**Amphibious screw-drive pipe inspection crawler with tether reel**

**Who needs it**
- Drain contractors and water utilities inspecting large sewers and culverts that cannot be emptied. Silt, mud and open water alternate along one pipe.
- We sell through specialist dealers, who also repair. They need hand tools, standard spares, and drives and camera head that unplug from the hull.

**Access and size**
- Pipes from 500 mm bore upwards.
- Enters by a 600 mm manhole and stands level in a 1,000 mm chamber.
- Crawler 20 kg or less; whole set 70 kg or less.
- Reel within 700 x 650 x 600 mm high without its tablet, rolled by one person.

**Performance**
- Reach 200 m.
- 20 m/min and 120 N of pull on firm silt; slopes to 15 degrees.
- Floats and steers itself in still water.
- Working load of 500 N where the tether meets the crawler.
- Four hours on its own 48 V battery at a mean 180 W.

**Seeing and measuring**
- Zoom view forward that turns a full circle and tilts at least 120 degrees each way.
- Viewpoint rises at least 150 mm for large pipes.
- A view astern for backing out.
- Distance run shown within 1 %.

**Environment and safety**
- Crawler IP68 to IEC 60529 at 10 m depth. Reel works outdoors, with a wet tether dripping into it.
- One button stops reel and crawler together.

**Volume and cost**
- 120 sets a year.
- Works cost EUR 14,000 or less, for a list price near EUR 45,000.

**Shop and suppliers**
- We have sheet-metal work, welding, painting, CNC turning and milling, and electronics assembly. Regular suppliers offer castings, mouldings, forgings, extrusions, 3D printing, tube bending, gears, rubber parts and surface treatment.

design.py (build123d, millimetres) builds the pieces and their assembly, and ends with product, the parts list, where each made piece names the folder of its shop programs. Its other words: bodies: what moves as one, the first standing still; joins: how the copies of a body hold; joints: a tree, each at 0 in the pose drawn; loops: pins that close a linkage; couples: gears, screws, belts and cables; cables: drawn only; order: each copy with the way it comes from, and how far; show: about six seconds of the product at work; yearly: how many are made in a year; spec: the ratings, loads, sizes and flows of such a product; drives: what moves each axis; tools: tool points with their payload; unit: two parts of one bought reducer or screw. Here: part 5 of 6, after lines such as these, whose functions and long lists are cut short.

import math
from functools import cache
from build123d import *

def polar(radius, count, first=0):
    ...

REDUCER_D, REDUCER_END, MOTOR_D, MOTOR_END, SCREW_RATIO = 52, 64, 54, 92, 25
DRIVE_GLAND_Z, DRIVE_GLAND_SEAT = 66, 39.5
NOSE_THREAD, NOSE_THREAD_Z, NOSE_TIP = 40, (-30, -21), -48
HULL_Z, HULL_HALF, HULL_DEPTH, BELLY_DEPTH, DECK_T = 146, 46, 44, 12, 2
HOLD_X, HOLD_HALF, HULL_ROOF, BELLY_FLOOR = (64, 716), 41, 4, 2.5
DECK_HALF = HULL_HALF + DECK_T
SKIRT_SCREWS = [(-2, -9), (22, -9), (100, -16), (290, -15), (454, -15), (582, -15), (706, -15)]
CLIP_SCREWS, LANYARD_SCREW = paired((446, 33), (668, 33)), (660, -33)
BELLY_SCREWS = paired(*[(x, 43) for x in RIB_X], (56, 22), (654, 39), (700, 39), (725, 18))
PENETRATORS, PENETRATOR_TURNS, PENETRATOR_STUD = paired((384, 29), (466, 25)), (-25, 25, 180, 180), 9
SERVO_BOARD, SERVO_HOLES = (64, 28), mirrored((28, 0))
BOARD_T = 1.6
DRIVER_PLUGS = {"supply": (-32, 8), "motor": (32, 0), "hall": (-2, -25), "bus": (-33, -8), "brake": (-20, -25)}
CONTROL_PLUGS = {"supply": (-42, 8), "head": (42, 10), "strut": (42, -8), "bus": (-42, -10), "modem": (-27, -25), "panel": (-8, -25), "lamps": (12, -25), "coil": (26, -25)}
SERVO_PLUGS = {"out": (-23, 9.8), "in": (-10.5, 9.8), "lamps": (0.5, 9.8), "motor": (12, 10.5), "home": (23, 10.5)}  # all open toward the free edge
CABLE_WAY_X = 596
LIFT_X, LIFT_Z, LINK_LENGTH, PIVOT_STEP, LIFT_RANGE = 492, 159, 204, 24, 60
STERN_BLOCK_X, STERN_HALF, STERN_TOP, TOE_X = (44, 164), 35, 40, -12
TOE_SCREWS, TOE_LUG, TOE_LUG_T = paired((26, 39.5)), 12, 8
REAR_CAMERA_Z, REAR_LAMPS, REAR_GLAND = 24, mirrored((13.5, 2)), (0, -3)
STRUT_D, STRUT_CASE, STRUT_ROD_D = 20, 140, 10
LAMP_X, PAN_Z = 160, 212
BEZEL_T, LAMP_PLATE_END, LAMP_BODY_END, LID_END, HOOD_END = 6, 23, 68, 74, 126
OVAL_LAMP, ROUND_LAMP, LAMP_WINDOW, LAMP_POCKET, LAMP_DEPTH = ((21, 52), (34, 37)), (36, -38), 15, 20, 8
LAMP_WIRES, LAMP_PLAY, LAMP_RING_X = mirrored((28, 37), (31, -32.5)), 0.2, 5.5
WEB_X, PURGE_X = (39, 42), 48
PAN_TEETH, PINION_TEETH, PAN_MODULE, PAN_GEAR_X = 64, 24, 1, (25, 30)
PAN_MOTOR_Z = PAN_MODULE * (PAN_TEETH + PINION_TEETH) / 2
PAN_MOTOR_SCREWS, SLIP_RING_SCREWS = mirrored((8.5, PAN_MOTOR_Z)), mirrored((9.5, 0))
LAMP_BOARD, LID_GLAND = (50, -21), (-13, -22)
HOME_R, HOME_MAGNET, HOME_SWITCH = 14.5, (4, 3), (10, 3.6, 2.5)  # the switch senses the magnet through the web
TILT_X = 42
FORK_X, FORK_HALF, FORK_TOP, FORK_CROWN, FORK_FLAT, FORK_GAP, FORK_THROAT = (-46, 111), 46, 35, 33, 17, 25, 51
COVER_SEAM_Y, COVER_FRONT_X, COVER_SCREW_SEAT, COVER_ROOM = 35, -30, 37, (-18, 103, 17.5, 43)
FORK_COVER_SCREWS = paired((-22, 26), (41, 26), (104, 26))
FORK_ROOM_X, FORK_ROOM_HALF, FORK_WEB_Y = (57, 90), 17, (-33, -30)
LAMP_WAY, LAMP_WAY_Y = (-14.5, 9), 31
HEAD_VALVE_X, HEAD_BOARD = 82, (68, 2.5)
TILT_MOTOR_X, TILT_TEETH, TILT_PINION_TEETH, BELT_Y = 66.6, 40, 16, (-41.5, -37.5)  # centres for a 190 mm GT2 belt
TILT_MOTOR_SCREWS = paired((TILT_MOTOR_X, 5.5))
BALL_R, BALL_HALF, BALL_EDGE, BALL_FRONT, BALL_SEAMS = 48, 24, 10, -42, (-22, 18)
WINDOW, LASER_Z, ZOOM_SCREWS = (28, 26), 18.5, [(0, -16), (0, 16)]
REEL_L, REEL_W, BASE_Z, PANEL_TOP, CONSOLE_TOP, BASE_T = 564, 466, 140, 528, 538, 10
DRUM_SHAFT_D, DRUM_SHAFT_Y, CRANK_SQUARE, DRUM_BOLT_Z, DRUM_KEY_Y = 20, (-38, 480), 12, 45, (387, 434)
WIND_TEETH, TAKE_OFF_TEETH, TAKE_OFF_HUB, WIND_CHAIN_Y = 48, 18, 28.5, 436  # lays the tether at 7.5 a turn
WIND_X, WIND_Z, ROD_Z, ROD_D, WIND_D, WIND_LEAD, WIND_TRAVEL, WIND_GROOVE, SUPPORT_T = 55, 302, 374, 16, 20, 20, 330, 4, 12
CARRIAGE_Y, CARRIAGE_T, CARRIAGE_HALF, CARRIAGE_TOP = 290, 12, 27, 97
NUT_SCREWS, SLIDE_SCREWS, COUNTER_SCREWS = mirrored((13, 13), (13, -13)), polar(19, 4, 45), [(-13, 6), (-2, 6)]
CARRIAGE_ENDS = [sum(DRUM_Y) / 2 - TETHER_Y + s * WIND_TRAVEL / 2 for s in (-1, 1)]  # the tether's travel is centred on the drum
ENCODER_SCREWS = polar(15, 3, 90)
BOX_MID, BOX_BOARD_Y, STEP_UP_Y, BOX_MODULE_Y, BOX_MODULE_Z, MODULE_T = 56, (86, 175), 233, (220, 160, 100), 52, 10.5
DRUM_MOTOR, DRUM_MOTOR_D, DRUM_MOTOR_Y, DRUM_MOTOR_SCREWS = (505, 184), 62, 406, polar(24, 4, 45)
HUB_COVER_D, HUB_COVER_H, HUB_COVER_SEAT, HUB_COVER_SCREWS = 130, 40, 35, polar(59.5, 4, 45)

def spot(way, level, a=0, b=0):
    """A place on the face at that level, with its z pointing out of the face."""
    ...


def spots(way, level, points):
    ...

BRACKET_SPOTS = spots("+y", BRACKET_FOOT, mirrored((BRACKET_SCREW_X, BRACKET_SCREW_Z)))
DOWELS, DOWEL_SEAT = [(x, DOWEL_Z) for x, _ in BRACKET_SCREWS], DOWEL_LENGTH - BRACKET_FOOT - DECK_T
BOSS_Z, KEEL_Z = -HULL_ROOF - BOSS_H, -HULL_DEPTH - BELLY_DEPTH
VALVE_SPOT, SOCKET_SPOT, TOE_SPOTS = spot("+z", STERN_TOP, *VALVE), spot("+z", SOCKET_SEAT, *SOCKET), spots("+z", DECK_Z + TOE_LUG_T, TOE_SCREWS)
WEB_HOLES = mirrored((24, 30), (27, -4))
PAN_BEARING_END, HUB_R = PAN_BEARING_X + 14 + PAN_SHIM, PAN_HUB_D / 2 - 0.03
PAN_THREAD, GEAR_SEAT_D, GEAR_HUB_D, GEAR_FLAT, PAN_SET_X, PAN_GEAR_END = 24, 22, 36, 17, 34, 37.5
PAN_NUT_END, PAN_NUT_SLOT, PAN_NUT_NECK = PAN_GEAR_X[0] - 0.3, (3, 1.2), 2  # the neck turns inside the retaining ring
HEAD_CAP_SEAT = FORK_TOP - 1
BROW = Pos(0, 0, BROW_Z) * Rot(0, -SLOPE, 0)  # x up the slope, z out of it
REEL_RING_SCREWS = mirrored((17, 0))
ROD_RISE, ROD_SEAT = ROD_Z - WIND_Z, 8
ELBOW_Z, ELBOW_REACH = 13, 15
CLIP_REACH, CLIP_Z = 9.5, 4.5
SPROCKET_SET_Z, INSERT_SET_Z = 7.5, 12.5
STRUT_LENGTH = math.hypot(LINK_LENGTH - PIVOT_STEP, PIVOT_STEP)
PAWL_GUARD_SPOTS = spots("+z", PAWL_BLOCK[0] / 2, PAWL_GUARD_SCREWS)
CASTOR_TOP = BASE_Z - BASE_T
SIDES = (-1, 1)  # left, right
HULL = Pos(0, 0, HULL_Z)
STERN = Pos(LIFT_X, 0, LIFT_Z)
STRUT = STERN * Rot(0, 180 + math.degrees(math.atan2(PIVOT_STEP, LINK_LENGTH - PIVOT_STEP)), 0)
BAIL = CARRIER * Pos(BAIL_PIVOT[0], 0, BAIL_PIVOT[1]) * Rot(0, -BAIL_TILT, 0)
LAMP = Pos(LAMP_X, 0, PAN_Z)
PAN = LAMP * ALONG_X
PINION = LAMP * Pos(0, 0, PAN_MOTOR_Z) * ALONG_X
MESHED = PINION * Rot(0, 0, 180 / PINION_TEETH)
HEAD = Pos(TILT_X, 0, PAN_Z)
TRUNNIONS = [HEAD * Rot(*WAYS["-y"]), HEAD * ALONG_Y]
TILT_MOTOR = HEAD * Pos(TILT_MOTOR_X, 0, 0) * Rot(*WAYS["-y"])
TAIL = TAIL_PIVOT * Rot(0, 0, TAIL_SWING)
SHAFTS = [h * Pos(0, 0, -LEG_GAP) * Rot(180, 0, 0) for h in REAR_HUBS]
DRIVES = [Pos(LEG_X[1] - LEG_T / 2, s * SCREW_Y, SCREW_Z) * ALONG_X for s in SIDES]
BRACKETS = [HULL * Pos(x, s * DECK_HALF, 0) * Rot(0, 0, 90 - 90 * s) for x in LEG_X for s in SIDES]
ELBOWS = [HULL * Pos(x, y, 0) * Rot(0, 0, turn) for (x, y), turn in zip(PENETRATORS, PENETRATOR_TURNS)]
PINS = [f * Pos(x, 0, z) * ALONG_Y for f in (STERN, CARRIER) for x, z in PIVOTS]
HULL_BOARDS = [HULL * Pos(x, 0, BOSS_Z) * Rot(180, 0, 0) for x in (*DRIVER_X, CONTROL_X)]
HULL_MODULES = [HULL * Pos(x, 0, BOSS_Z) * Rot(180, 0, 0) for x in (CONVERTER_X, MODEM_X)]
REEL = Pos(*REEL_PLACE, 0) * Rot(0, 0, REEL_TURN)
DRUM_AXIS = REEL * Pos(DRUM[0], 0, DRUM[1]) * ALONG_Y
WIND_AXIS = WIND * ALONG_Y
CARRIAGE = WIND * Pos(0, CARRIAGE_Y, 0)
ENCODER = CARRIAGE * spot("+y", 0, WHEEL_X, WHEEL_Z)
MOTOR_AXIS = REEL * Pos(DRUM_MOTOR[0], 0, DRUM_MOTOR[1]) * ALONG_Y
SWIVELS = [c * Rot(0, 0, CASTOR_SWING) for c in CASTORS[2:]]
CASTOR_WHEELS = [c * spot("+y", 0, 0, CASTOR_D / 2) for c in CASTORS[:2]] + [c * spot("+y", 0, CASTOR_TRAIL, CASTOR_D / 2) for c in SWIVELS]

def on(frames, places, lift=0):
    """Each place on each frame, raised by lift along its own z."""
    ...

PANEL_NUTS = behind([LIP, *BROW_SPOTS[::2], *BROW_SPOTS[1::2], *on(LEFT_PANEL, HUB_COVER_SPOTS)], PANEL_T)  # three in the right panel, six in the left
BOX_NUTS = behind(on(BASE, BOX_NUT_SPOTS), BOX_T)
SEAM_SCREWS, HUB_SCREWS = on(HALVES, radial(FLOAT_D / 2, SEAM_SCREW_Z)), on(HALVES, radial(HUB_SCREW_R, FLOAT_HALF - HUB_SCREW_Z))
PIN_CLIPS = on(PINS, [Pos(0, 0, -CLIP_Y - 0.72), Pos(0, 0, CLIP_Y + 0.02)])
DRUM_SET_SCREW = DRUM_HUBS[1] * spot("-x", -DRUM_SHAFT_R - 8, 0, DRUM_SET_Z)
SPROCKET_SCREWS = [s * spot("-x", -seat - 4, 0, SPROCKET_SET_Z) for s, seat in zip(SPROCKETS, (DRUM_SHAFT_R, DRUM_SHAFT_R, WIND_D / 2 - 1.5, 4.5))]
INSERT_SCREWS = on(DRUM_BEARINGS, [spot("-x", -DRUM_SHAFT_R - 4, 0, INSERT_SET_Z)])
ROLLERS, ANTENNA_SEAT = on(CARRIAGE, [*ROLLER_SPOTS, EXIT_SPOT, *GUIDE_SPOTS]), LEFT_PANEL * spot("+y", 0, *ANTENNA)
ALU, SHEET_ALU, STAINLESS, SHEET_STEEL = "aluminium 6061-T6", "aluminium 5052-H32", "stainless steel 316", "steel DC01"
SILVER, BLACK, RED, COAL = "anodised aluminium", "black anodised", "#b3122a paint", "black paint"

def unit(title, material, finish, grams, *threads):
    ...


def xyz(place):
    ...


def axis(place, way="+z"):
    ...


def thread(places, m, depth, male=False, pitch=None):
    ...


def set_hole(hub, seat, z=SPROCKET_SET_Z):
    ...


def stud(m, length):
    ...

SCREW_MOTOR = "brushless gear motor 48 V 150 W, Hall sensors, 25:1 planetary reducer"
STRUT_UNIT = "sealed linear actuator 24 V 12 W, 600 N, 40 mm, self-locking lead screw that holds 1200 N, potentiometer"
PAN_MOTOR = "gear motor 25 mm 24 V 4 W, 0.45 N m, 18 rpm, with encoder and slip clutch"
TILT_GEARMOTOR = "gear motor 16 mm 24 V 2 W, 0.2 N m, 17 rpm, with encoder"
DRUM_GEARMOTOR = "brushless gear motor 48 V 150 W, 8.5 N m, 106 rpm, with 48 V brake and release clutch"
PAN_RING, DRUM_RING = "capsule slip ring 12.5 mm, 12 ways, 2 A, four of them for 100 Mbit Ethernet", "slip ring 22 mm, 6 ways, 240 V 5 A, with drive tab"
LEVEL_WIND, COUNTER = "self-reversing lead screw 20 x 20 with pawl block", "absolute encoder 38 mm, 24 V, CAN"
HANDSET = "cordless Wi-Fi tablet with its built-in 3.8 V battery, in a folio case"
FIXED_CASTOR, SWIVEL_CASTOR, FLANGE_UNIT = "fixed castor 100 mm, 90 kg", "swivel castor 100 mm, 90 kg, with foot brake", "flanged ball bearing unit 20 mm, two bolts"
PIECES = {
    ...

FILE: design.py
    "Penetrator nut": unit("lock nut M10 x 1", STAINLESS, "stainless steel", 1.7, thread([Pos(0, 0, 3)], 10, 3)),
    "Socket cap": unit("blanking cap M12 x 1", "POM", "black plastic", 5, stud(12, 6)),
    "Cable gland": unit("cable gland M10 x 1, IP68, clamps 4 to 6.4 mm", "brass", COAL, 10, stud(10, 6)),
    "Box gland": unit("cable gland M20 x 1.5, clamps 7 to 9.4 mm", "brass", "nickel", 22, stud(20, 8)),
    "Gland nut": unit("gland lock nut M20 x 1.5", "brass", "nickel", 6, thread([Pos(0, 0, 4)], 20, 4)),
    "Loom gland": unit("cable gland M25 x 1.5, split seven-way insert", "brass", "nickel", 40, stud(25, 8)),
    "Loom nut": unit("gland lock nut M25 x 1.5", "brass", "nickel", 9, thread([Pos(0, 0, 4)], 25, 4)),
    "Antenna": unit("panel-mount Wi-Fi antenna 2.4 and 5 GHz, M16 x 1.5, IP67", "ASA", "black plastic", 25, stud(16, 9)),
    "Antenna nut": unit("lock nut M16 x 1.5", "brass", "nickel", 5, thread([Pos(0, 0, 4)], 16, 4)),
    "Cable clip": unit("P-clip for 6 mm cable", STAINLESS, "stainless steel", 2),

    "Tether plug": unit("underwater connector M20 x 1.5, 6 ways, 300 V 5 A, keyed", STAINLESS, "stainless steel", 60, stud(20, 9)),
    "Step-down converter": unit("DC-DC converter 120-220 V to 48 V, 600 W, quarter brick", "potted module", "dark grey plastic", 65),
    "Step-up converter": unit("isolated, current-limited DC-DC converter 48 V to 200 V, 800 W, quarter brick", "potted module", "dark grey plastic", 65),
    "Crawler modem": unit("power-line modem with three-port Ethernet switch 24 V 3 W", "potted module", "black plastic", 35),
    "Reel modem": unit("power-line Ethernet modem with Wi-Fi and antenna socket 24 V 4 W", "potted module", "black plastic", 35),
    "Contactor": unit("DC contactor 48 V 30 A, 24 V coil, with fuses of 20 A, 7.5 A and 1 A", "potted module", "black plastic", 60),
    "Insulation monitor": unit("insulation monitor for 300 V DC, trips at 50 kOhm, with interlock loop, 24 V 1 W", "potted module", "black plastic", 45),
    "Home switch": unit("potted Hall switch 3.3 V 10 mW", "PBT", "black plastic", 0.3),
    "Reducer case": unit(SCREW_MOTOR, "steel", "steel", 190),
    "Reducer output": unit(SCREW_MOTOR, "steel", "steel", 130),
    "Screw stator": unit(SCREW_MOTOR, "steel", "copper", 130),
    "Screw rotor": unit(SCREW_MOTOR, "steel", "blackened steel", 90),
    "Strut case": unit(STRUT_UNIT, ALU, BLACK, 130),
    "Strut rod": unit(STRUT_UNIT, STAINLESS, "stainless steel", 60),
    "Pan motor": unit(PAN_MOTOR, "steel", "steel", 95, thread(spots("+z", 0, [(0, y) for y, _ in PAN_MOTOR_SCREWS]), 3, 5)),
    "Pan motor shaft": unit(PAN_MOTOR, "steel", "steel", 2.5),
    "Tilt motor": unit(TILT_GEARMOTOR, "steel", "steel", 40, thread(spots("+z", 0, [(0, h) for _, h in TILT_MOTOR_SCREWS]), 2, 4)),
    "Tilt motor shaft": unit(TILT_GEARMOTOR, "steel", "steel", 1),
    "Drum motor": unit(DRUM_GEARMOTOR, "steel", COAL, 2000, thread(spots("+z", 0, DRUM_MOTOR_SCREWS), 5, 10)),
    "Drum motor shaft": unit(DRUM_GEARMOTOR, "steel", "steel", 40),
    "Slip ring stator": unit(PAN_RING, "PC", "black plastic", 8),
    "Slip ring rotor": unit(PAN_RING, "PC", "black plastic", 2),
    "Drum ring stator": unit(DRUM_RING, "PC", "black plastic", 25, thread(spots("+z", HUB_COVER_H - 4, REEL_RING_SCREWS), 3, 6)),
    "Drum ring rotor": unit(DRUM_RING, "PC", "black plastic", 6),
    "Tilt pulley": unit("timing pulley GT2, 40 teeth, 8 mm D-bore", ALU, "aluminium", 7),
    "Motor pulley": unit("timing pulley GT2, 16 teeth, 3 mm D-bore", ALU, "aluminium", 2),
    "Tilt belt": unit("timing belt GT2 x 4, 190 long", "neoprene rubber", "black rubber", 1),
    "Upper lamp": unit("potted LED lamp 24 V 6 W, three lenses", "PMMA", "white plastic", 9),
    "Lower lamp": unit("potted LED lamp 24 V 10 W, five dies under one lens", "PMMA", "white plastic", 6),
    "Main lamp": unit("potted LED lamp 24 V 8 W, four lenses", "PMMA", "white plastic", 7),
    "Rear lamp": unit("sealed LED lamp 24 V 2 W, M10 x 1", STAINLESS, "stainless steel", 6, stud(10, 8)),
    "Rear camera": unit("sealed network camera 2.1 MP, 24 V 2 W, M16 x 1.5", STAINLESS, "stainless steel", 30, stud(16, 22)),
    "Zoom camera": unit("10x zoom network camera block 2.1 MP, H.264 over Ethernet, 24 V 3 W, with switched outputs for lasers and heater", "PC", "black plastic", 75, thread(spots("+x", BALL_SEAMS[1] - 3, ZOOM_SCREWS), 2, 6)),
    "Window": unit("sapphire window 27 x 25 x 3 with ITO demister 24 V 1 W", "glass", "clear", 8),
    "Laser": unit("laser module 6 mm, 3.3 V 1 mW", "brass", "brass", 2),
    "Fixed castor": unit(FIXED_CASTOR, "steel", "zinc steel", 300),
    "Fixed hub": unit(FIXED_CASTOR, "PP", "grey plastic", 90),
    "Fixed tyre": unit(FIXED_CASTOR, "rubber", "black rubber", 140),
    "Swivel plate": unit(SWIVEL_CASTOR, "steel", "zinc steel", 190),
    "Swivel fork": unit(SWIVEL_CASTOR, "steel", "blackened steel", 220),
    "Swivel hub": unit(SWIVEL_CASTOR, "PP", "grey plastic", 90),
    "Swivel tyre": unit(SWIVEL_CASTOR, "rubber", "black rubber", 140),
    "Stop button": unit("emergency stop button 22 mm, 48 V 6 A, two break contacts", "PA66", "red plastic", 50, stud(22, 10)),
    "Speed knob": unit("potentiometer 22 mm, 10 kOhm, with knob", "PA66", "black plastic", 35, stud(22, 10)),
    "Power button": unit("latching push switch 22 mm, 48 V 5 A", STAINLESS, "stainless steel", 35, stud(22, 10)),
    "Switch nut": unit("panel nut M22 x 1", "brass", "nickel", 6, thread([Pos(0, 0, 4)], 22, 4)),
    "Wound tether": unit("neutrally buoyant Kevlar tether cable 7 mm, 6 x 0.35 mm2, 300 V 5 A, 213 m", "copper cores in foamed polyurethane", "#f0d010 plastic", 8200),  # as heavy as the water it displaces
    "Drum bearing housing": unit(FLANGE_UNIT, "cast iron", "grey paint", 280),
    "Drum bearing insert": unit(FLANGE_UNIT, "steel", "blackened steel", 130, set_hole(29, DRUM_SHAFT_D, INSERT_SET_Z)),
    "Drum sprocket": unit("sprocket ISO 04C, 45 teeth, 20 mm keyed bore, with set screw", "steel C45", "blackened steel", 190, set_hole(36, DRUM_SHAFT_D)),
    "Take-off sprocket": unit("sprocket ISO 04C, 18 teeth, 20 mm keyed bore, with set screw", "steel C45", "blackened steel", 40, set_hole(TAKE_OFF_HUB, DRUM_SHAFT_D)),
    "Wind sprocket": unit("sprocket ISO 04C, 48 teeth, 20 mm D-bore, with set screw", "steel C45", "brass", 210, set_hole(36, WIND_D - 3)),
    "Motor sprocket": unit("sprocket ISO 04C, 17 teeth, 12 mm D-bore, with set screw", "steel C45", "blackened steel", 48, set_hole(26, 9)),
    "Drive chain": unit("roller chain ISO 04C, 112 links with connecting link", "steel", "blackened steel", 105),
    "Wind chain": unit("roller chain ISO 04C, 104 links with connecting link", "steel", "blackened steel", 97),
    "Battery": unit("lithium-ion battery pack 48 V 15 Ah with BMS protection, 25 A fuse, thermistor and charging socket", "ABS", "black plastic", 3600),
    "Reversing screw": unit(LEVEL_WIND, STAINLESS, "polished stainless steel", 880),
    "Pawl block": unit(LEVEL_WIND, ALU, "aluminium", 110, thread(spots("-y", 0, NUT_SCREWS), 4, 11), thread(PAWL_GUARD_SPOTS, 3, 6)),
    "Guide rod": unit("hardened, chromed linear shaft 16 h6 x 453", "steel", "chrome", 715),
    "Linear bearing": unit("flanged linear ball bearing LMK16", "steel", "blackened steel", 110),
    "Encoder": unit(COUNTER, ALU, "aluminium", 95, thread(spots("+z", 0, [(x, -h) for x, h in ENCODER_SCREWS]), 3, 6)),
    "Encoder shaft": unit(COUNTER, STAINLESS, "stainless steel", 9),
    "Tablet case": unit(HANDSET, "ABS", "#6b3a30 plastic", 280),
    "Tablet": unit(HANDSET, ALU, "#1c1e24 plastic", 460),
}
PIECES["Nose cap"]["threads"] = thread([spot("+z", NOSE_THREAD_Z[1])], NOSE_THREAD, 10, pitch=1.5)
PIECES["Bearing cartridge"]["threads"] = thread([spot("-z", NOSE_THREAD_Z[0])], NOSE_THREAD, 9, male=True, pitch=1.5)
PIECES["Head cap"]["threads"] = PIECES["Stern cap"]["threads"] = thread([spot("-z", -6)], 8, 4, male=True, pitch=1)
PIECES["Stern block"]["threads"] = thread([VALVE_SPOT], 12, 6) + thread([SOCKET_SPOT], 12, 7)
PIECES["Pan nut"]["threads"] = thread([spot("+z", PAN_NUT_END)], PAN_THREAD, PAN_NUT_END - PAN_BEARING_END)
PIECES["Pan spindle"]["threads"] = thread([spot("+z", PAN_GEAR_X[0])], PAN_THREAD, PAN_GEAR_X[0] - PAN_BEARING_END, male=True)
PIECES["Fork"]["threads"] = thread([spot("+z", HEAD_CAP_SEAT, HEAD_VALVE_X)], 12, 7.5)


# ---------------------------------------------------------------- what moves as one
def n(name, first=1, last=None):
    """The copies of a piece from one number to another."""
    return [f"{name}-{k}" for k in range(first, (last or first) + 1)]


def each(count, *names):
    return [copy for name in names for copy in n(name, 1, count)]


def nth(k, count, *names):
    """The k-th set of count copies of each piece."""
    return [copy for name in names for copy in n(name, k * count + 1, (k + 1) * count)]


def screw_body(k):
    return [*n(f"{HANDS[k].title()} float half", 1, 2), *nth(k, 1, "Float sleeve", "Stub shaft", "Drive shaft", "Reducer output", "Shaft circlip", "Shaft key", "Float key"), *nth(k, 8, "Seam screw", "Hub screw"),
            *nth(k, 2, "Float hub", "Shaft washer", "Shaft screw", "Support ring", "Screw bearing inner"), *n("Shaft circlip", 3 + k), *n("Screw bearing inner", 5 + k)]


HANDS = ("left", "right")
BODIES = {
    "frame": each(1, "Hull", "Right panel"),  # crawler and reel stand apart and only the tether joins them; one body
    **{f"{hand} screw": screw_body(k) for k, hand in enumerate(HANDS)},
    **{f"{hand} rotor": nth(k, 1, "Screw rotor") for k, hand in enumerate(HANDS)},
    **{f"{hand} link": nth(k, 1, "Lower link") + nth(k, 2, "Link bush") for k, hand in enumerate(HANDS)},
    "tail": [*each(1, "Tail body", "Tail pivot", "Tether plug", "Plug O-ring", "Test port seal", "Test port screw"), "Cable gland-4", "Stud O-ring-4"],
    "arm": [*each(2, "Upper link"), *n("Link bush", 5, 8), *each(1, "Arm cover", "Wear plate"), *each(4, "Arm screw"), *each(3, "Plate screw")],
    "strut": ["Strut case-1"],
    "strut rod": ["Strut rod-1", *n("Link bush", 9, 10)],
    "carrier": [*each(1, "Carrier", "Lift spacer", "Lamp bezel", "Lamp plate", "Lamp housing", "Lamp lid", "Purge seal", "Purge screw", "Pan hub", "Hub O-ring", "Pan seal", "Pan circlip", "Pan motor", "Slip ring stator", "Servo board"),
                *each(1, "Pan shim", "Home switch", "Bezel top screw"),
                *each(2, "Bail spring", "Bail pivot", "Lamp seal", "Upper lamp", "Upper lamp seal", "Lower lamp", "Lower lamp seal", "Pan bearing outer", "Pan motor screw", "Slip ring screw", "Servo board screw"),
                *each(4, "Carrier screw", "Lid screw", "Pan hub screw"), *each(6, "Bezel screw"), *n("Lift pin", 3, 4), *n("Pin clip", 5, 8), "Cable gland-5", "Stud O-ring-5"],
    "bail": ["Bail-1", *each(2, "Bail eye")],
    "pinion": each(1, "Pan pinion", "Pinion set screw", "Pan motor shaft"),
    "fork": [*each(1, "Pan spindle", "Spindle O-ring", "Pan nut", "Pan wheel", "Wheel set screw", "Home magnet", "Slip ring rotor", "Fork", "Tilt stop screw", "Head cap", "Tilt belt", "Tilt motor"), "Fill valve-2", "Valve O-ring-2", "Servo board-2", *n("Servo board screw", 3, 4),
             *each(2, "Pan bearing inner", "Board washer", "Fork cover", "Cover seal", "Main lamp", "Main lamp seal", "Head bezel", "Tilt seal", "Tilt bearing outer", "Tilt motor screw"), *each(4, "Spindle screw", "Head bezel screw"), *each(12, "Cover screw")],
    "tilt pulley": each(1, "Motor pulley", "Tilt motor shaft"),
    "camera": [*each(1, "Tilt pulley", "Drive trunnion", "Cable trunnion", "Tilt body", "Crown screw", "Tilt front", "Tilt back", "Zoom camera", "Window"), *each(2, "Tilt bearing inner", "Trunnion O-ring", "Trunnion screw", "Ball seal", "Zoom screw", "Laser"), *each(8, "Ball screw")],
    "drum": [*each(1, "Drum shaft", "Hub key", "Sprocket key", "Drum core", "Wound tether", "Drum sprocket", "Take-off sprocket", "Drum ring rotor", "Drum set screw", "Drum grommet"), *each(2, "Drum hub", "Drum flange", "Drum bearing insert"),
             *each(4, "Drum tie"), *each(8, "Flange screw", "Tie screw"), *each(2, "Hub set screw"), *n("Hub set screw", 5, 6)],
    "drum motor": [*each(1, "Drum motor shaft", "Motor sprocket"), "Hub set screw-4"],
    "wind screw": [*each(1, "Reversing screw", "Wind sprocket"), *each(2, "Wind bearing inner"), "Hub set screw-3"],
    "carriage": [*each(1, "Carriage", "Pawl block", "Pawl guard", "Linear bearing", "Counter frame", "Encoder", "Exit pin", "Exit plate"), *each(2, "Roller pin", "Guide pin", "Pawl guard screw", "Exit screw"),
                 *each(3, "Encoder screw"), *each(4, "Pawl screw"), *each(6, "Carriage screw")],
    "counter": each(1, "Encoder shaft", "Measuring wheel", "Counter set screw"),
    **{f"roller {k + 1}": nth(k, 1, "Roller") for k in range(2)},
    "roller 3": ["Exit roller-1"],
    **{f"roller {k + 4}": nth(k, 1, "Guide roller") + nth(k, 2, "Roller bush") for k in range(2)},
    **{f"front wheel {k + 1}": nth(k, 1, "Fixed hub", "Fixed tyre") for k in range(2)},
    **{f"swivel {k + 1}": nth(k, 1, "Swivel fork") for k in range(2)},
    **{f"rear wheel {k + 1}": nth(k, 1, "Swivel hub", "Swivel tyre") for k in range(2)},
}


def hinge(name, on_body, moves, place, way="+z", **more):
    return {"name": name, "type": "hinge", "on": on_body, "moves": moves, "at": xyz(place), "axis": axis(place, way), **more}


def pin(between, place):
    return {"between": between, "at": xyz(place), "axis": axis(place)}


STRUT_STROKE = math.hypot(LINK_LENGTH * math.cos(math.radians(LIFT_RANGE)) - PIVOT_STEP, LINK_LENGTH * math.sin(math.radians(LIFT_RANGE)) + PIVOT_STEP) - STRUT_LENGTH
JOINTS = [
    *[hinge(f"{hand} screw", "frame", f"{hand} screw", DRIVES[k]) for k, hand in enumerate(HANDS)],
    *[hinge(f"{hand} rotor", "frame", f"{hand} rotor", DRIVES[k] * Pos(0, 0, REDUCER_END)) for k, hand in enumerate(HANDS)],
    hinge("lift", "frame", "arm", PINS[1], range=[0, LIFT_RANGE]),
    hinge("level", "arm", "carrier", PINS[3]),
    *[hinge(f"{hand} link", "frame", f"{hand} link", PINS[0]) for hand in HANDS],
    hinge("strut", "frame", "strut", PINS[0]),
    {"name": "stroke", "type": "slide", "on": "strut", "moves": "strut rod", "at": xyz(STRUT * Pos(STRUT_CASE, 0, 0)), "axis": axis(STRUT, "+x"), "range": [0, round(STRUT_STROKE + 0.5)]},
    hinge("pan", "carrier", "fork", PAN, range=[-180, 180]),
    hinge("pinion", "carrier", "pinion", PINION * Pos(0, 0, WEB_X[1])),
    hinge("tilt", "fork", "camera", TRUNNIONS[1], range=[-135, 135]),
    hinge("tilt pulley", "fork", "tilt pulley", TILT_MOTOR * Pos(0, 0, COVER_SEAM_Y), "-z"),
    hinge("bail", "carrier", "bail", BAIL, "-y", range=[0, 179], holds_by=["Bail spring-1", "Bail eye-1"]),
    hinge("tail", "frame", "tail", TAIL, range=[-5, 85], holds_by="load"),
    hinge("drum", "frame", "drum", DRUM_AXIS),
    hinge("drum motor", "frame", "drum motor", MOTOR_AXIS * Pos(0, 0, DRUM_MOTOR_Y)),
    hinge("wind screw", "frame", "wind screw", WIND_AXIS),
    {"name": "level wind", "type": "slide", "on": "frame", "moves": "carriage", "at": xyz(CARRIAGE * Pos(0, 0, ROD_RISE)), "axis": axis(WIND_AXIS), "range": [y - CARRIAGE_Y for y in CARRIAGE_ENDS]},
    hinge("counter", "carriage", "counter", ENCODER),
    *[hinge(f"roller {k + 1}", "carriage", f"roller {k + 1}", place) for k, place in enumerate(ROLLERS)],
    *[hinge(f"front wheel {k + 1}", "frame", f"front wheel {k + 1}", CASTOR_WHEELS[k]) for k in range(2)],
    *[hinge(f"swivel {k + 1}", "frame", f"swivel {k + 1}", SWIVELS[k] * Pos(0, 0, CASTOR_TOP - 10)) for k in range(2)],
    *[hinge(f"rear wheel {k + 1}", f"swivel {k + 1}", f"rear wheel {k + 1}", CASTOR_WHEELS[k + 2]) for k in range(2)],
]


def joined(how, first, second):
    """Pairs two lists of copies; a single copy on either side stands for all."""
    count = max(len(first), len(second))
    return [[a, b, how] for a, b in zip(first * (count // len(first)), second * (count // len(second)))]


# Whatever turns, pivots or shakes is screwed in with medium thread locker: all set screws and shoulder screws, the pan nut, the screws of drives, legs, head and drum,
JOINS = [
    *joined("press", n("Shaft seal", 1, 2), ["Drive neck-1"]), *joined("press", n("Shaft seal", 3, 4), ["Drive neck-2"]), *joined("press", n("Shaft seal", 5, 6), ["Bearing cartridge-1"]), *joined("press", n("Shaft seal", 7, 8), ["Bearing cartridge-2"]),
    *joined("press", each(2 * len(DOWELS), "Bracket dowel"), ["Hull-1"]), *[j for k in range(2) for j in joined("press", nth(k, 2, "Roller bush"), nth(k, 1, "Guide roller"))],
    *joined("press", ["Home magnet-1", "Exit pin-1"], ["Pan wheel-1", "Counter frame-1"]), *joined("glue", ["Home switch-1", "Box seal-1"], ["Lamp housing-1", "Box cover-1"]),
    *joined("press", ["Pan seal-1"], ["Pan hub-1"]), *joined("press", each(2, "Tilt seal"), ["Fork-1"]),
    *[j for k in range(2) for j in joined("press", nth(k, 2, "Link bush"), nth(k, 1, "Lower link")) + joined("press", nth(k + 2, 2, "Link bush"), nth(k, 1, "Upper link"))],
    *[j for k, hand in enumerate(HANDS) for j in joined("glue", each(2, f"{hand.title()} float half"), nth(k, 1, "Float sleeve"))],
    *joined("glue", ["Window-1", *each(2, "Laser")], ["Tilt front-1"]),
    *joined("press", n("Link bush", 9, 10), ["Strut rod-1"]),
    *joined("glue", ["Tilt pulley-1", "Motor pulley-1"], ["Drive trunnion-1", "Tilt motor shaft-1"]),  # retaining compound; flats carry the torque
    *joined("press", each(2, "Wind bearing inner"), ["Reversing screw-1"]),
    *joined("press", each(4, "Tray nut"), ["Top tray-1"]), *joined("press", each(8, "Standoff"), ["Box tray-1"]),
    *joined("press", each(3, "Panel nut") + ["Tab nut-1"], ["Right panel-1"]), *joined("press", n("Panel nut", 4, 9) + ["Tab nut-2"], ["Left panel-1"]),
    *joined("press", each(len(BOX_NUTS), "Box nut"), ["Box tray-1"]), *joined("press", each(2, "Guard nut"), ["Chain guard-1"]),
    *joined("weld", ["Console-1"], ["Top tray-1"]),
    *joined("weld", ["Rail half-2", *each(2, "Rail pad")], ["Rail half-1"]), *joined("weld", each(2, "Rail tab"), ["Rail half-2"]),
    *joined("linked", ["Wound tether-1"], ["Drum core-1"]),
    *joined("rests", ["Tablet case-1"], ["Console-1"]),
]


# ---------------------------------------------------------------- order of assembly
FORE, AFT, PORT_SIDE, STARBOARD, ABOVE, BELOW = [-1, 0, 0], [1, 0, 0], [0, -1, 0], [0, 1, 0], [0, 0, 1], [0, 0, -1]
FRONT, BACK, RIGHT, LEFT = [axis(REEL, way) for way in ("-x", "+x", "-y", "+y")]


def put(copies, way=None, travel=30, **more):
    return {"put": [copies] if isinstance(copies, str) else copies, **({"from": way, "travel": travel} if way else {}), **more}


def routed(copies, *moves):
    return put(copies, path=[[round(v * length, 3) for v in way] for way, length in moves])


def group(name, *steps):
    return {"group": name, "steps": list(steps)}


def fitted(name, places, first=1, way="+z", travel=30):
    """Puts each copy in along the axis of its own place."""
    return [put(n(name, first + k), axis(place, way), travel) for k, place in enumerate(places)]


def both_sides(name, count, ways=(PORT_SIDE, STARBOARD), first=1):
    return [put(n(name, first + k * count, first + (k + 1) * count - 1), way) for k, way in enumerate(ways)]


def bearing_pair(name, k):
    return [f"{name} bearing inner-{k}", f"{name} bearing outer-{k}"]


def pontoon(k):
    hand, one = HANDS[k], lambda *names: nth(k, 1, *names)
    front, rear, key_way = 2 * k + 1, 2 * k + 2, axis(SHAFTS[k], "+x")
    return [
        group(f"{hand} shaft", put(one("Drive shaft")), put(bearing_pair("Screw", rear), FORE, 90), put(bearing_pair("Screw", front), FORE, 90), put(one("Shaft circlip"), FORE, 70), put(one("Shaft key"), key_way)),
        group(f"{hand} stub", put(one("Stub shaft")), put(bearing_pair("Screw", 5 + k), AFT, 70), put(n("Shaft circlip", 3 + k), AFT, 70)),
        group(f"{hand} nose", put(one("Front leg")), put(one("Bearing cartridge"), AFT, 50), put(f"@{hand} stub", FORE, 90), put(n("Shaft seal", 4 + front), AFT, 50), put(n("Shaft seal", 4 + rear), AFT, 50),
              put(one("Nose O-ring"), FORE), put(one("Nose cap"), FORE), put(n("Support ring", front), AFT, 40), put(n("Float hub", front), AFT, 50), put(n("Shaft washer", front), AFT), put(n("Shaft screw", front), AFT)),
        group(f"{hand} float", put(one("Float sleeve")), put(n(f"{hand.title()} float half", 1), FORE), put(n(f"{hand.title()} float half", 2), AFT), *fitted("Seam screw", SEAM_SCREWS[8 * k:8 * k + 8], 8 * k + 1)),
        group(f"{hand} cap", put(one("Drive cap")), put(n("Housing O-ring", rear), FORE)),
        group(f"{hand} pontoon", put(one("Drive neck")), put(f"@{hand} shaft", AFT, 90), put(n("Shaft seal", front), FORE, 50), put(n("Shaft seal", rear), FORE, 50), put(n("Support ring", rear), FORE, 40), put(one("Float key"), key_way),
              put(n("Housing O-ring", front), AFT), put(one("Reducer case", "Reducer output", "Screw stator", "Screw rotor"), AFT, 40), put(nth(k, 4, "Reducer screw"), AFT, 70),
              put(one("Drive housing"), AFT, 80), put(nth(k, 8, "Housing screw"), FORE), put(f"@{hand} cap", AFT), put(nth(k, 4, "Drive cap screw"), AFT), put(one("Stud O-ring"), ABOVE), put(one("Cable gland"), ABOVE),
              put(one("Rear leg"), FORE, 80), put(nth(k, 4, "Neck screw"), FORE, 40), put(n("Float hub", rear), FORE, 50), put(n("Shaft washer", rear), FORE), put(n("Shaft screw", rear), FORE),
              put(f"@{hand} float", FORE, 60), put(f"@{hand} nose", FORE, 60), *fitted("Hub screw", HUB_SCREWS[8 * k:8 * k + 8], 8 * k + 1)),
        put(f"@{hand} pontoon", (PORT_SIDE, STARBOARD)[k], 60), put(n("Leg screw", k + k + 1, k + k + 2) + n("Leg screw", k + k + 5, k + k + 6), ABOVE)]


HULL_STEPS = [
    put("Hull-1"), put("Deck-1", ABOVE, 60), *both_sides("Skirt screw", len(SKIRT_SCREWS)), *both_sides("Stern bolt", 1), put(each(2, "Deck screw"), ABOVE),
    put(n("Stud O-ring", 6, 9), ABOVE), put(each(4, "Penetrator") + each(4, "Cable clip"), ABOVE), put(each(4, "Penetrator nut"), BELOW, 60), put([*each(4, "Clip screw"), "Lanyard screw-1"], ABOVE),
    *both_sides("Bracket dowel", len(DOWELS)), *fitted("Leg bracket", BRACKETS, way="+y"), *fitted("Bracket screw", on(BRACKETS, BRACKET_SPOTS)),
    group("stern", put("Stern block-1"), put("Stern seal-1", BELOW), put(["Camera O-ring-1", "Stud O-ring-3", *n("Stud O-ring", 10, 11)], AFT),
          put(["Rear camera-1", *each(2, "Rear lamp"), "Cable gland-3"], AFT), put("Valve O-ring-1", ABOVE), put("Fill valve-1", ABOVE), put(["Stern cap-1", "Socket cap-1"], ABOVE),
          put("Port seal-1", PORT_SIDE), put("Port cover-1", PORT_SIDE), put(each(2, "Port screw"), PORT_SIDE)),
    put("@stern", ABOVE), put(each(4, "Stern screw"), BELOW, 60), put(each(2, "Toe screw"), ABOVE, 60),
    put([*each(2, "Driver board"), *each(1, "Control board", "Step-down converter", "Crawler modem")], BELOW, 60), put(each(12, "Board screw") + each(4, "Module screw"), BELOW, 60),
    group("belly", put("Belly pan-1"), put("Belly seal-1", ABOVE)), put("@belly", BELOW), put(each(len(BELLY_SCREWS), "Belly screw"), BELOW),
    put("Tail bracket-1", ABOVE), put(each(2, "Tail screw"), ABOVE),
    group("tail", put("Tail body-1"), put("Plug O-ring-1", axis(TAIL, "+x")), put("Tether plug-1", axis(TAIL, "+x")), put("Stud O-ring-4", axis(TAIL, "+y")), put("Cable gland-4", axis(TAIL, "+y")),
          put("Test port seal-1", axis(TAIL, "-y")), put("Test port screw-1", axis(TAIL, "-y"))),
    put("@tail", axis(TAIL, "+x")), put("Tail pivot-1", ABOVE, 40)]

HEAD_STEPS = [
    group("camera", put("Tilt body-1"), put("Crown screw-1", ABOVE), put("Zoom camera-1", FORE, 60), put(each(2, "Zoom screw"), AFT), put("Ball seal-2", AFT), put("Tilt back-1", AFT), put(n("Ball screw", 5, 8), AFT)),
    group("camera front", put("Tilt front-1"), put(["Window-1", *each(2, "Laser")], FORE)),
    group("left trunnion", put("Drive trunnion-1"), put(bearing_pair("Tilt", 1), STARBOARD), put("Trunnion O-ring-1", STARBOARD)),
    group("right trunnion", put("Cable trunnion-1"), put(bearing_pair("Tilt", 2), PORT_SIDE), put("Trunnion O-ring-2", PORT_SIDE)),
    *[group(f"{kind.lower()} lamp {k + 1}", put(nth(k, 1, f"{kind} lamp")), put(nth(k, 1, f"{kind} lamp seal"), AFT)) for kind in ("Main", "Upper", "Lower") for k in range(2)],
    group("head", put("Fork-1"), *both_sides("Tilt seal", 1), put("@camera", FORE, 110), put("@left trunnion", PORT_SIDE), put("@right trunnion", STARBOARD), put(each(2, "Trunnion screw"), FORE, 50),
          put("Ball seal-1", FORE, 50), put("@camera front", FORE, 50), put(each(4, "Ball screw"), FORE, 50),
          put(each(1, "Tilt motor", "Tilt motor shaft"), STARBOARD, 90), put(each(2, "Tilt motor screw"), PORT_SIDE), put(each(1, "Tilt pulley", "Motor pulley"), PORT_SIDE), put("Tilt belt-1", in_place="wound"),  # an endless belt, slid onto the large pulley
          put([*each(2, "Board washer"), "Tilt stop screw-1"], STARBOARD), put("Servo board-2", STARBOARD), put(n("Servo board screw", 3, 4), STARBOARD),
          *both_sides("Cover seal", 1), *both_sides("Fork cover", 1), *both_sides("Cover screw", len(FORK_COVER_SCREWS)),
          put(["@main lamp 1", "@main lamp 2"], FORE), put(each(2, "Head bezel"), FORE), put(each(4, "Head bezel screw"), FORE), put("Valve O-ring-2", ABOVE), put("Fill valve-2", ABOVE), put("Head cap-1", ABOVE),
          put("Spindle O-ring-1", AFT), put("Pan spindle-1", AFT), put(each(4, "Spindle screw"), AFT, 60)),
    group("pan hub", put("Pan hub-1"), put("Pan seal-1", FORE), put(bearing_pair("Pan", 1), AFT), put("Pan shim-1", AFT), put(bearing_pair("Pan", 2), AFT), put("Pan circlip-1", AFT), put("Hub O-ring-1", AFT)),
    group("pan wheel", put("Pan wheel-1"), put("Home magnet-1", AFT)),
    group("lamp plate", put("Lamp plate-1"), put("@pan hub", FORE, 40), put(each(4, "Pan hub screw"), FORE), put(["@upper lamp 1", "@upper lamp 2", "@lower lamp 1", "@lower lamp 2"], FORE), put("Lamp bezel-1", FORE),
          put("Bezel top screw-1", FORE), put("@head", FORE, 60), put("Pan nut-1", AFT), put("@pan wheel", AFT), put("Wheel set screw-1", BELOW)),
    group("lamp housing", put("Lamp housing-1"), put("Home switch-1", AFT, 40), put(each(1, "Pan motor", "Pan motor shaft"), AFT, 60), put(each(2, "Pan motor screw"), FORE),
          put("Pan pinion-1", FORE), put("Pinion set screw-1", axis(MESHED, "-x")), put("Lamp seal-1", FORE)),
    group("lamp", put("@lamp housing"), put("@lamp plate", FORE, 40), routed(each(4, "Bezel screw"), (FORE, 30), (ABOVE, 70)), routed(n("Bezel screw", 5, 6), (FORE, 30), (BELOW, 40)),
          put(each(1, "Slip ring stator", "Slip ring rotor"), AFT, 70), put(each(2, "Slip ring screw"), AFT, 40), put("Servo board-1", AFT), put(each(2, "Servo board screw"), AFT),
          put("Lamp seal-2", AFT, 50), put("Lamp lid-1", AFT, 50), put("Stud O-ring-5", AFT), put(each(4, "Lid screw") + ["Cable gland-5"], AFT), put("Purge seal-1", ABOVE), put("Purge screw-1", ABOVE),
          put("Carrier-1", BELOW, 60), put(each(4, "Carrier screw"), BELOW)),
    put("@lamp", ABOVE, 100)]

LIFT_STEPS = [
    *[group(f"{hand} lower link", put(nth(k, 1, "Lower link")), put(nth(k, 2, "Link bush"), way)) for k, (hand, way) in enumerate(zip(HANDS, (PORT_SIDE, STARBOARD)))],
    *[group(f"{hand} upper link", put(nth(k, 1, "Upper link")), put(nth(k + 2, 2, "Link bush"), way)) for k, (hand, way) in enumerate(zip(HANDS, (STARBOARD, PORT_SIDE)))],
    group("strut", put(each(1, "Strut case", "Strut rod")), *both_sides("Link bush", 1, first=9)),
    put(["@left lower link", "@right lower link"], ABOVE, 50), put("Lift spacer-1", ABOVE, 50), put("@strut", ABOVE, 60),
    put(["@left upper link", "@right upper link"], ABOVE), put(each(4, "Lift pin"), PORT_SIDE, 90), *fitted("Pin clip", PIN_CLIPS, way="-x"),
    put("Arm cover-1", ABOVE), put(each(4, "Arm screw"), ABOVE), put("Wear plate-1", ABOVE), put(each(3, "Plate screw"), ABOVE),
    group("bail", put("Bail-1"), put(each(2, "Bail eye"), axis(BAIL, "-x"))),
    *both_sides("Bail spring", 1), put("@bail", axis(BAIL, "+z"), 150), *both_sides("Bail pivot", 1)]

SIDEWAYS = (RIGHT, LEFT)
REEL_STEPS = [
    *[group(f"{hand} flange", put(nth(k, 1, "Drum flange")), put(nth(k, 1, "Drum hub"), SIDEWAYS[1 - k]), put(nth(k, 4, "Flange screw"), SIDEWAYS[k])) for k, hand in enumerate(("right", "left"))],
    group("drum", put("Drum shaft-1"), put("Hub key-1", axis(DRUM_AXIS, "+x")), put("@left flange", LEFT, 110), put("Drum grommet-1", LEFT), put("Drum set screw-1", axis(DRUM_SET_SCREW)),
          put(each(4, "Drum tie"), RIGHT), put(n("Tie screw", 5, 8), LEFT), put("Drum core-1", RIGHT, 450), put("@right flange", RIGHT, 110), put(each(4, "Tie screw"), RIGHT), put("Wound tether-1", in_place="wound"),
          put("Sprocket key-1", axis(DRUM_AXIS, "+x")), put("Drum sprocket-1", LEFT, 70), put("Take-off sprocket-1", LEFT, 70), *fitted("Hub set screw", SPROCKET_SCREWS[:2])),
    *[group(f"guide roller {k + 1}", put(nth(k, 1, "Guide roller")), *both_sides("Roller bush", 1, (BELOW, ABOVE), 2 * k + 1)) for k in range(2)],
    group("carriage", put("Carriage-1"), put("Linear bearing-1", RIGHT, 50), put(each(4, "Carriage screw"), RIGHT), put("Counter frame-1", ABOVE), put(n("Carriage screw", 5, 6), ABOVE),
          put(each(1, "Encoder", "Encoder shaft"), RIGHT, 50), put(each(3, "Encoder screw"), LEFT), put("Measuring wheel-1", LEFT), put("Counter set screw-1", axis(ENCODER, "-x")),
          put([*each(2, "Roller"), "Exit roller-1"], LEFT), put([*each(2, "Roller pin"), "Exit pin-1"], LEFT, 40), put("Exit plate-1", LEFT), put(each(2, "Exit screw"), LEFT), put(["@guide roller 1", "@guide roller 2"], FRONT), put(each(2, "Guide pin"), ABOVE, 60)),
    group("level wind", put(each(1, "Reversing screw", "Pawl block")), put("Pawl guard-1", ABOVE), put(each(2, "Pawl guard screw"), ABOVE),
          put("@carriage", RIGHT, 330), put(each(4, "Pawl screw"), RIGHT), put("Guide rod-1", RIGHT, 470), put("Wind sprocket-1", LEFT, 40), *fitted("Hub set screw", SPROCKET_SCREWS[2:3], 3),
          put(bearing_pair("Wind", 1), RIGHT), put(bearing_pair("Wind", 2), LEFT), *both_sides("End support", 1, SIDEWAYS)),
    group("drum drive", put("Motor bracket-1"), put(each(1, "Drum motor", "Drum motor shaft"), RIGHT, 40), put(each(4, "Reel screw"), LEFT), put("Motor sprocket-1", LEFT), *fitted("Hub set screw", SPROCKET_SCREWS[3:], 4)),
    group("box", put("Box tray-1"), put(each(8, "Standoff"), BELOW), *fitted("Box nut", BOX_NUTS, travel=10),
          put(each(1, "Contactor", "Reel modem", "Insulation monitor"), FRONT, 100), put(each(6, "Box module screw"), FRONT, 100)),
    group("box cover", put("Box cover-1"), put("Box seal-1", BELOW, 90)),
    *[group(f"castor {k + 1}", put(nth(k % 2, 1, *names))) for k, names in enumerate(2 * [("Fixed castor", "Fixed hub", "Fixed tyre")] + 2 * [("Swivel plate", "Swivel fork", "Swivel hub", "Swivel tyre")])],
    group("front end", put("Front base-1"), put(["@castor 1", "@castor 2"], BELOW), put(each(8, "Castor screw"), BELOW),
          put("@box", ABOVE), put(each(4, "Box floor screw"), ABOVE, 100), put(each(1, "Box gland", "Loom gland"), LEFT), routed(each(1, "Gland nut", "Loom nut"), (RIGHT, 30), (ABOVE, 90)),
          put("Step-up converter-1", ABOVE, 100), put(each(2, "Converter screw"), ABOVE, 100),
          put(["Control board-2", "Driver board-3"], ABOVE, 100), put(n("Board screw", 13, 20), ABOVE, 100), put("Box screw-3", RIGHT), put("@box cover", ABOVE, 100), put(each(2, "Box screw"), FRONT)),
    group("rear end", put("Rear base-1"), put(["@castor 3", "@castor 4"], BELOW), *[routed(nth(k, 2, "Castor screw"), (BELOW, 14), (SIDEWAYS[1 - k % 2], 50)) for k in range(4, 8)], put(["@drum drive", "Battery-1"], ABOVE), put(n("Reel screw", 5, 8), ABOVE, 90)),
    group("top", put("Top tray-1"), *both_sides("Tray nut", 2, (LEFT, RIGHT)), put("Console-1", ABOVE, 60), put(each(1, "Stop button", "Speed knob", "Power button"), FRONT, 50), put(each(3, "Switch nut"), BACK, 50)),
    group("rail", put("Rail half-1"), put("Rail half-2", BACK), put(["Rail tab-1", "Rail pad-1"], LEFT), put(["Rail tab-2", "Rail pad-2"], RIGHT)),
    group("hub cover", put("Hub cover-1"), put(each(1, "Drum ring stator", "Drum ring rotor"), RIGHT, 40), put(each(2, "Drum ring screw"), LEFT)),
    group("guard", put("Chain guard-1"), put(each(2, "Guard nut"), RIGHT)),
    group("right panel", put("Right panel-1"), *fitted("Panel nut", PANEL_NUTS[:3], travel=10), put("Tab nut-1", LEFT), put("Earth screw-1", RIGHT), put("Earth nut-1", LEFT)),
    group("left panel", put("Left panel-1"), *fitted("Panel nut", PANEL_NUTS[3:], 4, travel=10), put("Tab nut-2", RIGHT), put("Antenna-1", LEFT), put("Antenna nut-1", RIGHT)),
    *[group(f"{hand} side", put(f"@{hand} panel"), put(nth(k, 1, "Drum bearing housing", "Drum bearing insert"), SIDEWAYS[1 - k]), put(nth(k, 2, "Bearing bolt"), SIDEWAYS[1 - k]), put(nth(k, 2, "Dome nut"), SIDEWAYS[k]))
      for k, hand in enumerate(("right", "left"))],
    group("reel", put("@right side"), put("Lip screw-1", FRONT), put(["@front end", "@rear end"], BELOW, 110),
          put("@level wind", LEFT, 40), put(each(3, "Support screw"), RIGHT), put("@drum", LEFT, 80),
          put("Drive chain-1", in_place="wound"), put("@guard", LEFT, 80), put(each(2, "Guard spacer"), LEFT), put("Wind chain-1", in_place="wound"),  # the chains are laid on and closed by their connecting links
          routed("@top", (LEFT, 30), (ABOVE, 100)), put(each(2, "Tray screw"), RIGHT), put("@left side", LEFT, 60), put("Panel grommet-1", LEFT), put(each(2, "Guard screw"), LEFT, 50), put(n("Support screw", 4, 6) + n("Tray screw", 3, 4), LEFT), routed(each(8, "Base screw"), (ABOVE, 20), (BACK, REEL_L)),
          *fitted("Hub set screw", INSERT_SCREWS, 5),
          put("@hub cover", LEFT), put(each(4, "Hub cover screw"), LEFT, 50), put("Front strip-1", axis(REEL * BROW)), put(each(4, "Strip screw"), axis(REEL * BROW)),
          put("@rail", ABOVE, 100), *both_sides("Tab screw", 1, SIDEWAYS), *[routed(nth(k, 1, "Pad screw"), (SIDEWAYS[1 - k], 40), (ABOVE, 80)) for k in range(2)]),
    put("@reel", LEFT, 100),
    put(each(1, "Tablet case", "Tablet"), ABOVE)]


# ---------------------------------------------------------------- cables
def via(place, *points, body="frame"):
    return [(body, (place * Pos(*p)).position) for p in points]


def cable(d, finish, corners, bend=0):
    """A cable along straight runs from corner to corner, with bends of three diameters' radius unless a wider one is named."""
    runs = [b[1] - a[1] for a, b in zip(corners, corners[1:])]
    room = [r.length / (1 if k in (0, len(runs) - 1) else 2) - 0.2 for k, r in enumerate(runs)]
    through = [(*corners[0], runs[0])]
    for k, (body, corner) in enumerate(corners[1:-1]):
        step = max(min((bend or 3.2 * d) * math.tan(math.radians(runs[k].get_angle(runs[k + 1])) / 2), room[k], room[k + 1]), 0.5)
        through += [(body, corner + run.normalized() * way * step, run) for way, run in ((-1, runs[k]), (1, runs[k + 1]))]
    return {"d": d, "finish": finish, "through": [[body, [round(v, 2) for v in p], [round(v, 3) for v in run.normalized()]] for body, p, run in [*through, (*corners[-1], runs[-1])]]}


def leads(corners, aside=0.45):
    """A red and a black wire side by side."""
    return [cable(0.8, finish, [(body, p + Vector(0, step, step)) for body, p in corners]) for finish, step in ((LIVE, -aside), (SHEATH, aside))]

def loom(corners):
    """A signal cable between its two power wires."""
    return [cable(1.2, SIGNAL, corners), *leads(corners, 0.72)]


def socket(board_place, plugs, name):
    return (board_place * Pos(*plugs[name], BOARD_T + 2)).position


def looped(level, *points):
    """From a terminal straight to a level, along it over the points between, and straight back to the last."""
    points = [tuple(p) for p in points]
    return via(WORLD, points[0], *[(*p[:2], level) for p in points], points[-1])


WORLD, SHEATH, ORANGE, YELLOW, GREY, LIVE, SIGNAL, VIDEO = Pos(), "black rubber", "#ff7a1a plastic", "#f0d010 plastic", "#a8aaac plastic", "red plastic", "blue plastic", "white plastic"
EARTHED, CLIP_Y_HULL, CLIP_Z_HULL = "#7cb82f plastic", CLIP_SCREWS[1][1] + CLIP_REACH, DECK_T + CLIP_Z


def motor_cable(k):
    side, (first, last) = SIDES[k], (CLIP_SCREWS[0][0], CLIP_SCREWS[2][0])
    toe, bow = LIFT_X + TOE_SCREWS[0][0], DECK_HALF + 0.5 - CLIP_Y_HULL  # it bows out past the stern block's lug
    clips = via(HULL, *[(x, side * (CLIP_Y_HULL + out), CLIP_Z_HULL) for x, out in ((first - 20, 0), (first + 16, 0), (toe - 16, bow), (toe + 16, bow), (last - 30, 0), (last + 18, 0))])
    rise = via(HULL, (last + 42, side * 72, 20))
    return cable(6, ORANGE, via(ELBOWS[k], (9, 0, ELBOW_Z), (30, 0, ELBOW_Z)) + clips + rise + via(DRIVES[k], (-84, 0, DRIVE_GLAND_Z), (-MOTOR_D / 2, 0, DRIVE_GLAND_Z)), 30)


def hull_harness():
    drivers = [lambda name, b=b: socket(b, DRIVER_PLUGS, name) for b in HULL_BOARDS[:2]]
    control = lambda name: socket(HULL_BOARDS[2], CONTROL_PLUGS, name)
    converter, modem = [lambda x, y, m=m: (m * Pos(x, y, MODULE_T)).position for m in HULL_MODULES]
    potted = [(e * Pos(0, 0, 2)).position for e in ELBOWS]
    lanes = [HULL_Z + KEEL_Z + BELLY_FLOOR + 3 + 3.2 * k for k in range(6)]
    cable_way = lambda y, end, level: via(WORLD, end, (end.X, end.Y, level), (CABLE_WAY_X + 12, y, level))
    stern = lambda y, z, x: via(STERN, (CABLE_WAY_X + 12 - LIFT_X, y, z), (x, y, z))
    return [
        *[cable(3, ORANGE, looped(lanes[k], drivers[k]("motor"), potted[k] + Vector(1, 0, 0))) for k in range(2)],
        *[cable(2, SIGNAL, looped(lanes[2 + k], drivers[k]("hall"), (PENETRATORS[k][0] - 40, 12 * SIDES[k], 0), potted[k] + Vector(-1.7, 0, 0))) for k in range(2)],
        *[cable(3, LIVE, looped(lanes[3 + k], converter(-20 + 6 * k, -8), end)) for k, end in enumerate((drivers[0]("supply"), drivers[1]("supply"), control("supply")))],
        cable(2, SIGNAL, looped(lanes[2], control("bus"), drivers[1]("bus"))), cable(2, SIGNAL, looped(lanes[1], drivers[1]("bus") + Vector(0, 2, 0), drivers[0]("bus"))),
        cable(2, SIGNAL, looped(lanes[3], control("modem"), modem(-18, -4))),
        cable(3, SHEATH, looped(lanes[4], control("head"), (PENETRATORS[3][0] - 22, 12, 0), potted[3] + Vector(-1, 0, 0))), cable(2, SHEATH, looped(lanes[2], control("strut"), (PENETRATORS[2][0] - 14, -12, 0), potted[2])),
        cable(2, VIDEO, looped(lanes[5], potted[3] + Vector(1.7, 0, 0), modem(-18, -10))),
        cable(3, LIVE, looped(lanes[5], modem(-10, 4), converter(18, 6))),
        cable(3, SHEATH, cable_way(0, modem(16, 0), lanes[4]) + stern(*REAR_GLAND, STERN_BLOCK_X[1] - 6)),
        cable(2, VIDEO, via(WORLD, modem(8, -6), (modem(8, -6).X, 6, lanes[3]), (CABLE_WAY_X, 0, lanes[3])) + via(STERN, (CABLE_WAY_X - LIFT_X, 0, REAR_CAMERA_Z), (STERN_BLOCK_X[1] - 22, 0, REAR_CAMERA_Z))),
        *leads(cable_way(0, control("modem") + Vector(3, 0, 0), lanes[1])[:2] + via(WORLD, (CABLE_WAY_X - 6, 0, lanes[1])) + via(STERN, (CABLE_WAY_X - 6 - LIFT_X, 0, REAR_CAMERA_Z + 4), (STERN_BLOCK_X[1] - 22, 0, REAR_CAMERA_Z + 4)), 1.1),
        *[wire for y, z in REAR_LAMPS for wire in leads(cable_way(y / 2, control("lamps") + Vector(y / 8, 0, 0), lanes[0])
                                                        + via(STERN, (CABLE_WAY_X + 12 - LIFT_X, y / 2, z), (STERN_BLOCK_X[1] - 26, y, z), (STERN_BLOCK_X[1] - 8, y, z)), 1.1)]]


def head_harness():
    lamp, head, ball = [lambda *points, p=p, b=b: via(p, *points, body=b) for p, b in ((LAMP, "carrier"), (HEAD, "fork"), (HEAD, "camera"))]
    x, y, lane = LAMP_BOARD[0] + BOARD_T + 2, COVER_SEAM_Y + 4, HEAD_BOARD[1] - SERVO_BOARD[1] / 2 - 2.8
    rear = {name: (x, a, LAMP_BOARD[1] + b) for name, (a, b) in SERVO_PLUGS.items()}
    front = {name: (HEAD_BOARD[0] + a, y, HEAD_BOARD[1] - b) for name, (a, b) in SERVO_PLUGS.items()}
    up, down = lambda name, z: lamp(rear[name], (x, rear[name][1], z)), lambda name: head(front[name], (front[name][0], y, lane))
    lamps = [up("lamps", 2) + lamp((x, *hole), (WEB_X[0] - 4, *hole), (WEB_X[0] - 8, *wire), (BEZEL_T + LAMP_DEPTH, *wire)) for hole, wire in zip(WEB_HOLES, LAMP_WIRES)]
    hole, way, rotor, entry = LAMP_WAY, FORK_ROOM_X[1] - 7, LAMP_X + WEB_X[1] - 30 - TILT_X, (LID_GLAND[0] + 1.4, LID_GLAND[1] - 1.4)
    main_lamp = lambda side: head((hole[0], side * (y + 1), hole[1]), (hole[0], side * LAMP_WAY_Y, hole[1]), (FORK_X[0] + LAMP_DEPTH, side * LAMP_WAY_Y, hole[1]))
    return [
        *loom(lamp((LAMP_BODY_END + 1, *LID_GLAND), (x + 9.6, *LID_GLAND), (x + 9.6, rear["in"][1], -1)) + up("in", -1)[::-1]),
        *loom(up("out", 4) + lamp((x, -2, 4), (WEB_X[1] + 2, -2, 4))),
        cable(2, VIDEO, lamp((LAMP_BODY_END + 1, *entry), (x + 8, *entry), (x + 8, 3, -1), (WEB_X[1] + 2, 3, -1))),
        *[wire for run in lamps for wire in leads(run)],
        *loom(up("motor", 6) + lamp((x, 0, 22), (x, 0, PAN_MOTOR_Z - 12.4))),
        *loom(up("home", 2) + lamp((WEB_X[1] + 1.4, 18, HOME_R), (WEB_X[1] + 1.4, HOME_SWITCH[0] / 2, HOME_R))),
        *loom(head((rotor, 0, -0.8), (way - 3, 0, -0.8), (way - 3, 22, -8), (FORK_ROOM_X[0] + 8.5, 27, lane), (FORK_ROOM_X[0] + 8.5, y, lane), (front["in"][0], y, lane), front["in"])),
        *loom(down("motor") + head((front["motor"][0], 29, lane), (TILT_MOTOR_X, 29, 0), (TILT_MOTOR_X, 22, 0))),
        *loom(down("out") + head((32, y + 0.6, lane), (20, y + 0.6, 0), (1, y + 0.6, 0), (1, COVER_SEAM_Y - 4, 0)) + ball((1, 12.4, 0), (9, 12.4, 0), (13, 11, 0))),
        cable(2, VIDEO, head((rotor, 0, 1), (way + 1, 0, 1), (way - 4, 14, lane + 2), (way - 9, 26, lane), (way - 9, y + 2.8, lane), (34, y + 2.8, lane), (22, y + 2.8, 0), (-1.1, y + 2.8, 0), (-1.1, COVER_SEAM_Y - 6, 0))
              + ball((-1.1, 11, 0))),
        *leads(down("lamps") + head((-6, y + 1, lane), (hole[0], y + 1, -6)) + main_lamp(1)),
        *leads(down("lamps") + head((front["lamps"][0] + 2, 26, lane), (way, 10, 0), (way, -y, 0), (way - 12, -y, 15.3), (-8, -y - 1, 15.3)) + main_lamp(-1)),
        *[wire for s in SIDES for wire in leads(ball((BALL_FRONT + 12, 0, s * (LASER_Z - 1)), (-26, 0, s * (LASER_Z - 1))))],
        *leads(ball((BALL_FRONT + 3.5, 8.5, 7.5), (-26, 8.5, 7.5)))]


CONDUIT_D, CONDUIT_BEND, CONDUIT_START, CONDUIT_Y = 25, 80, 320, REEL_W - 22
CORES = {"battery": (-5, 0), "motor": (1, 5.5), "console": (1, -5.5), "ring": (5.5, 0), "hall": (1.3, 0), "brake": (5.5, 4.5), "antenna": (5.5, -4.5)}  # where each lead lies in the conduit
GLAND_WAYS = dict(zip(("ring", "brake", "motor", "counter", "console", "antenna", "hall"), [*polar(5.5, 6), (0, 0)]))
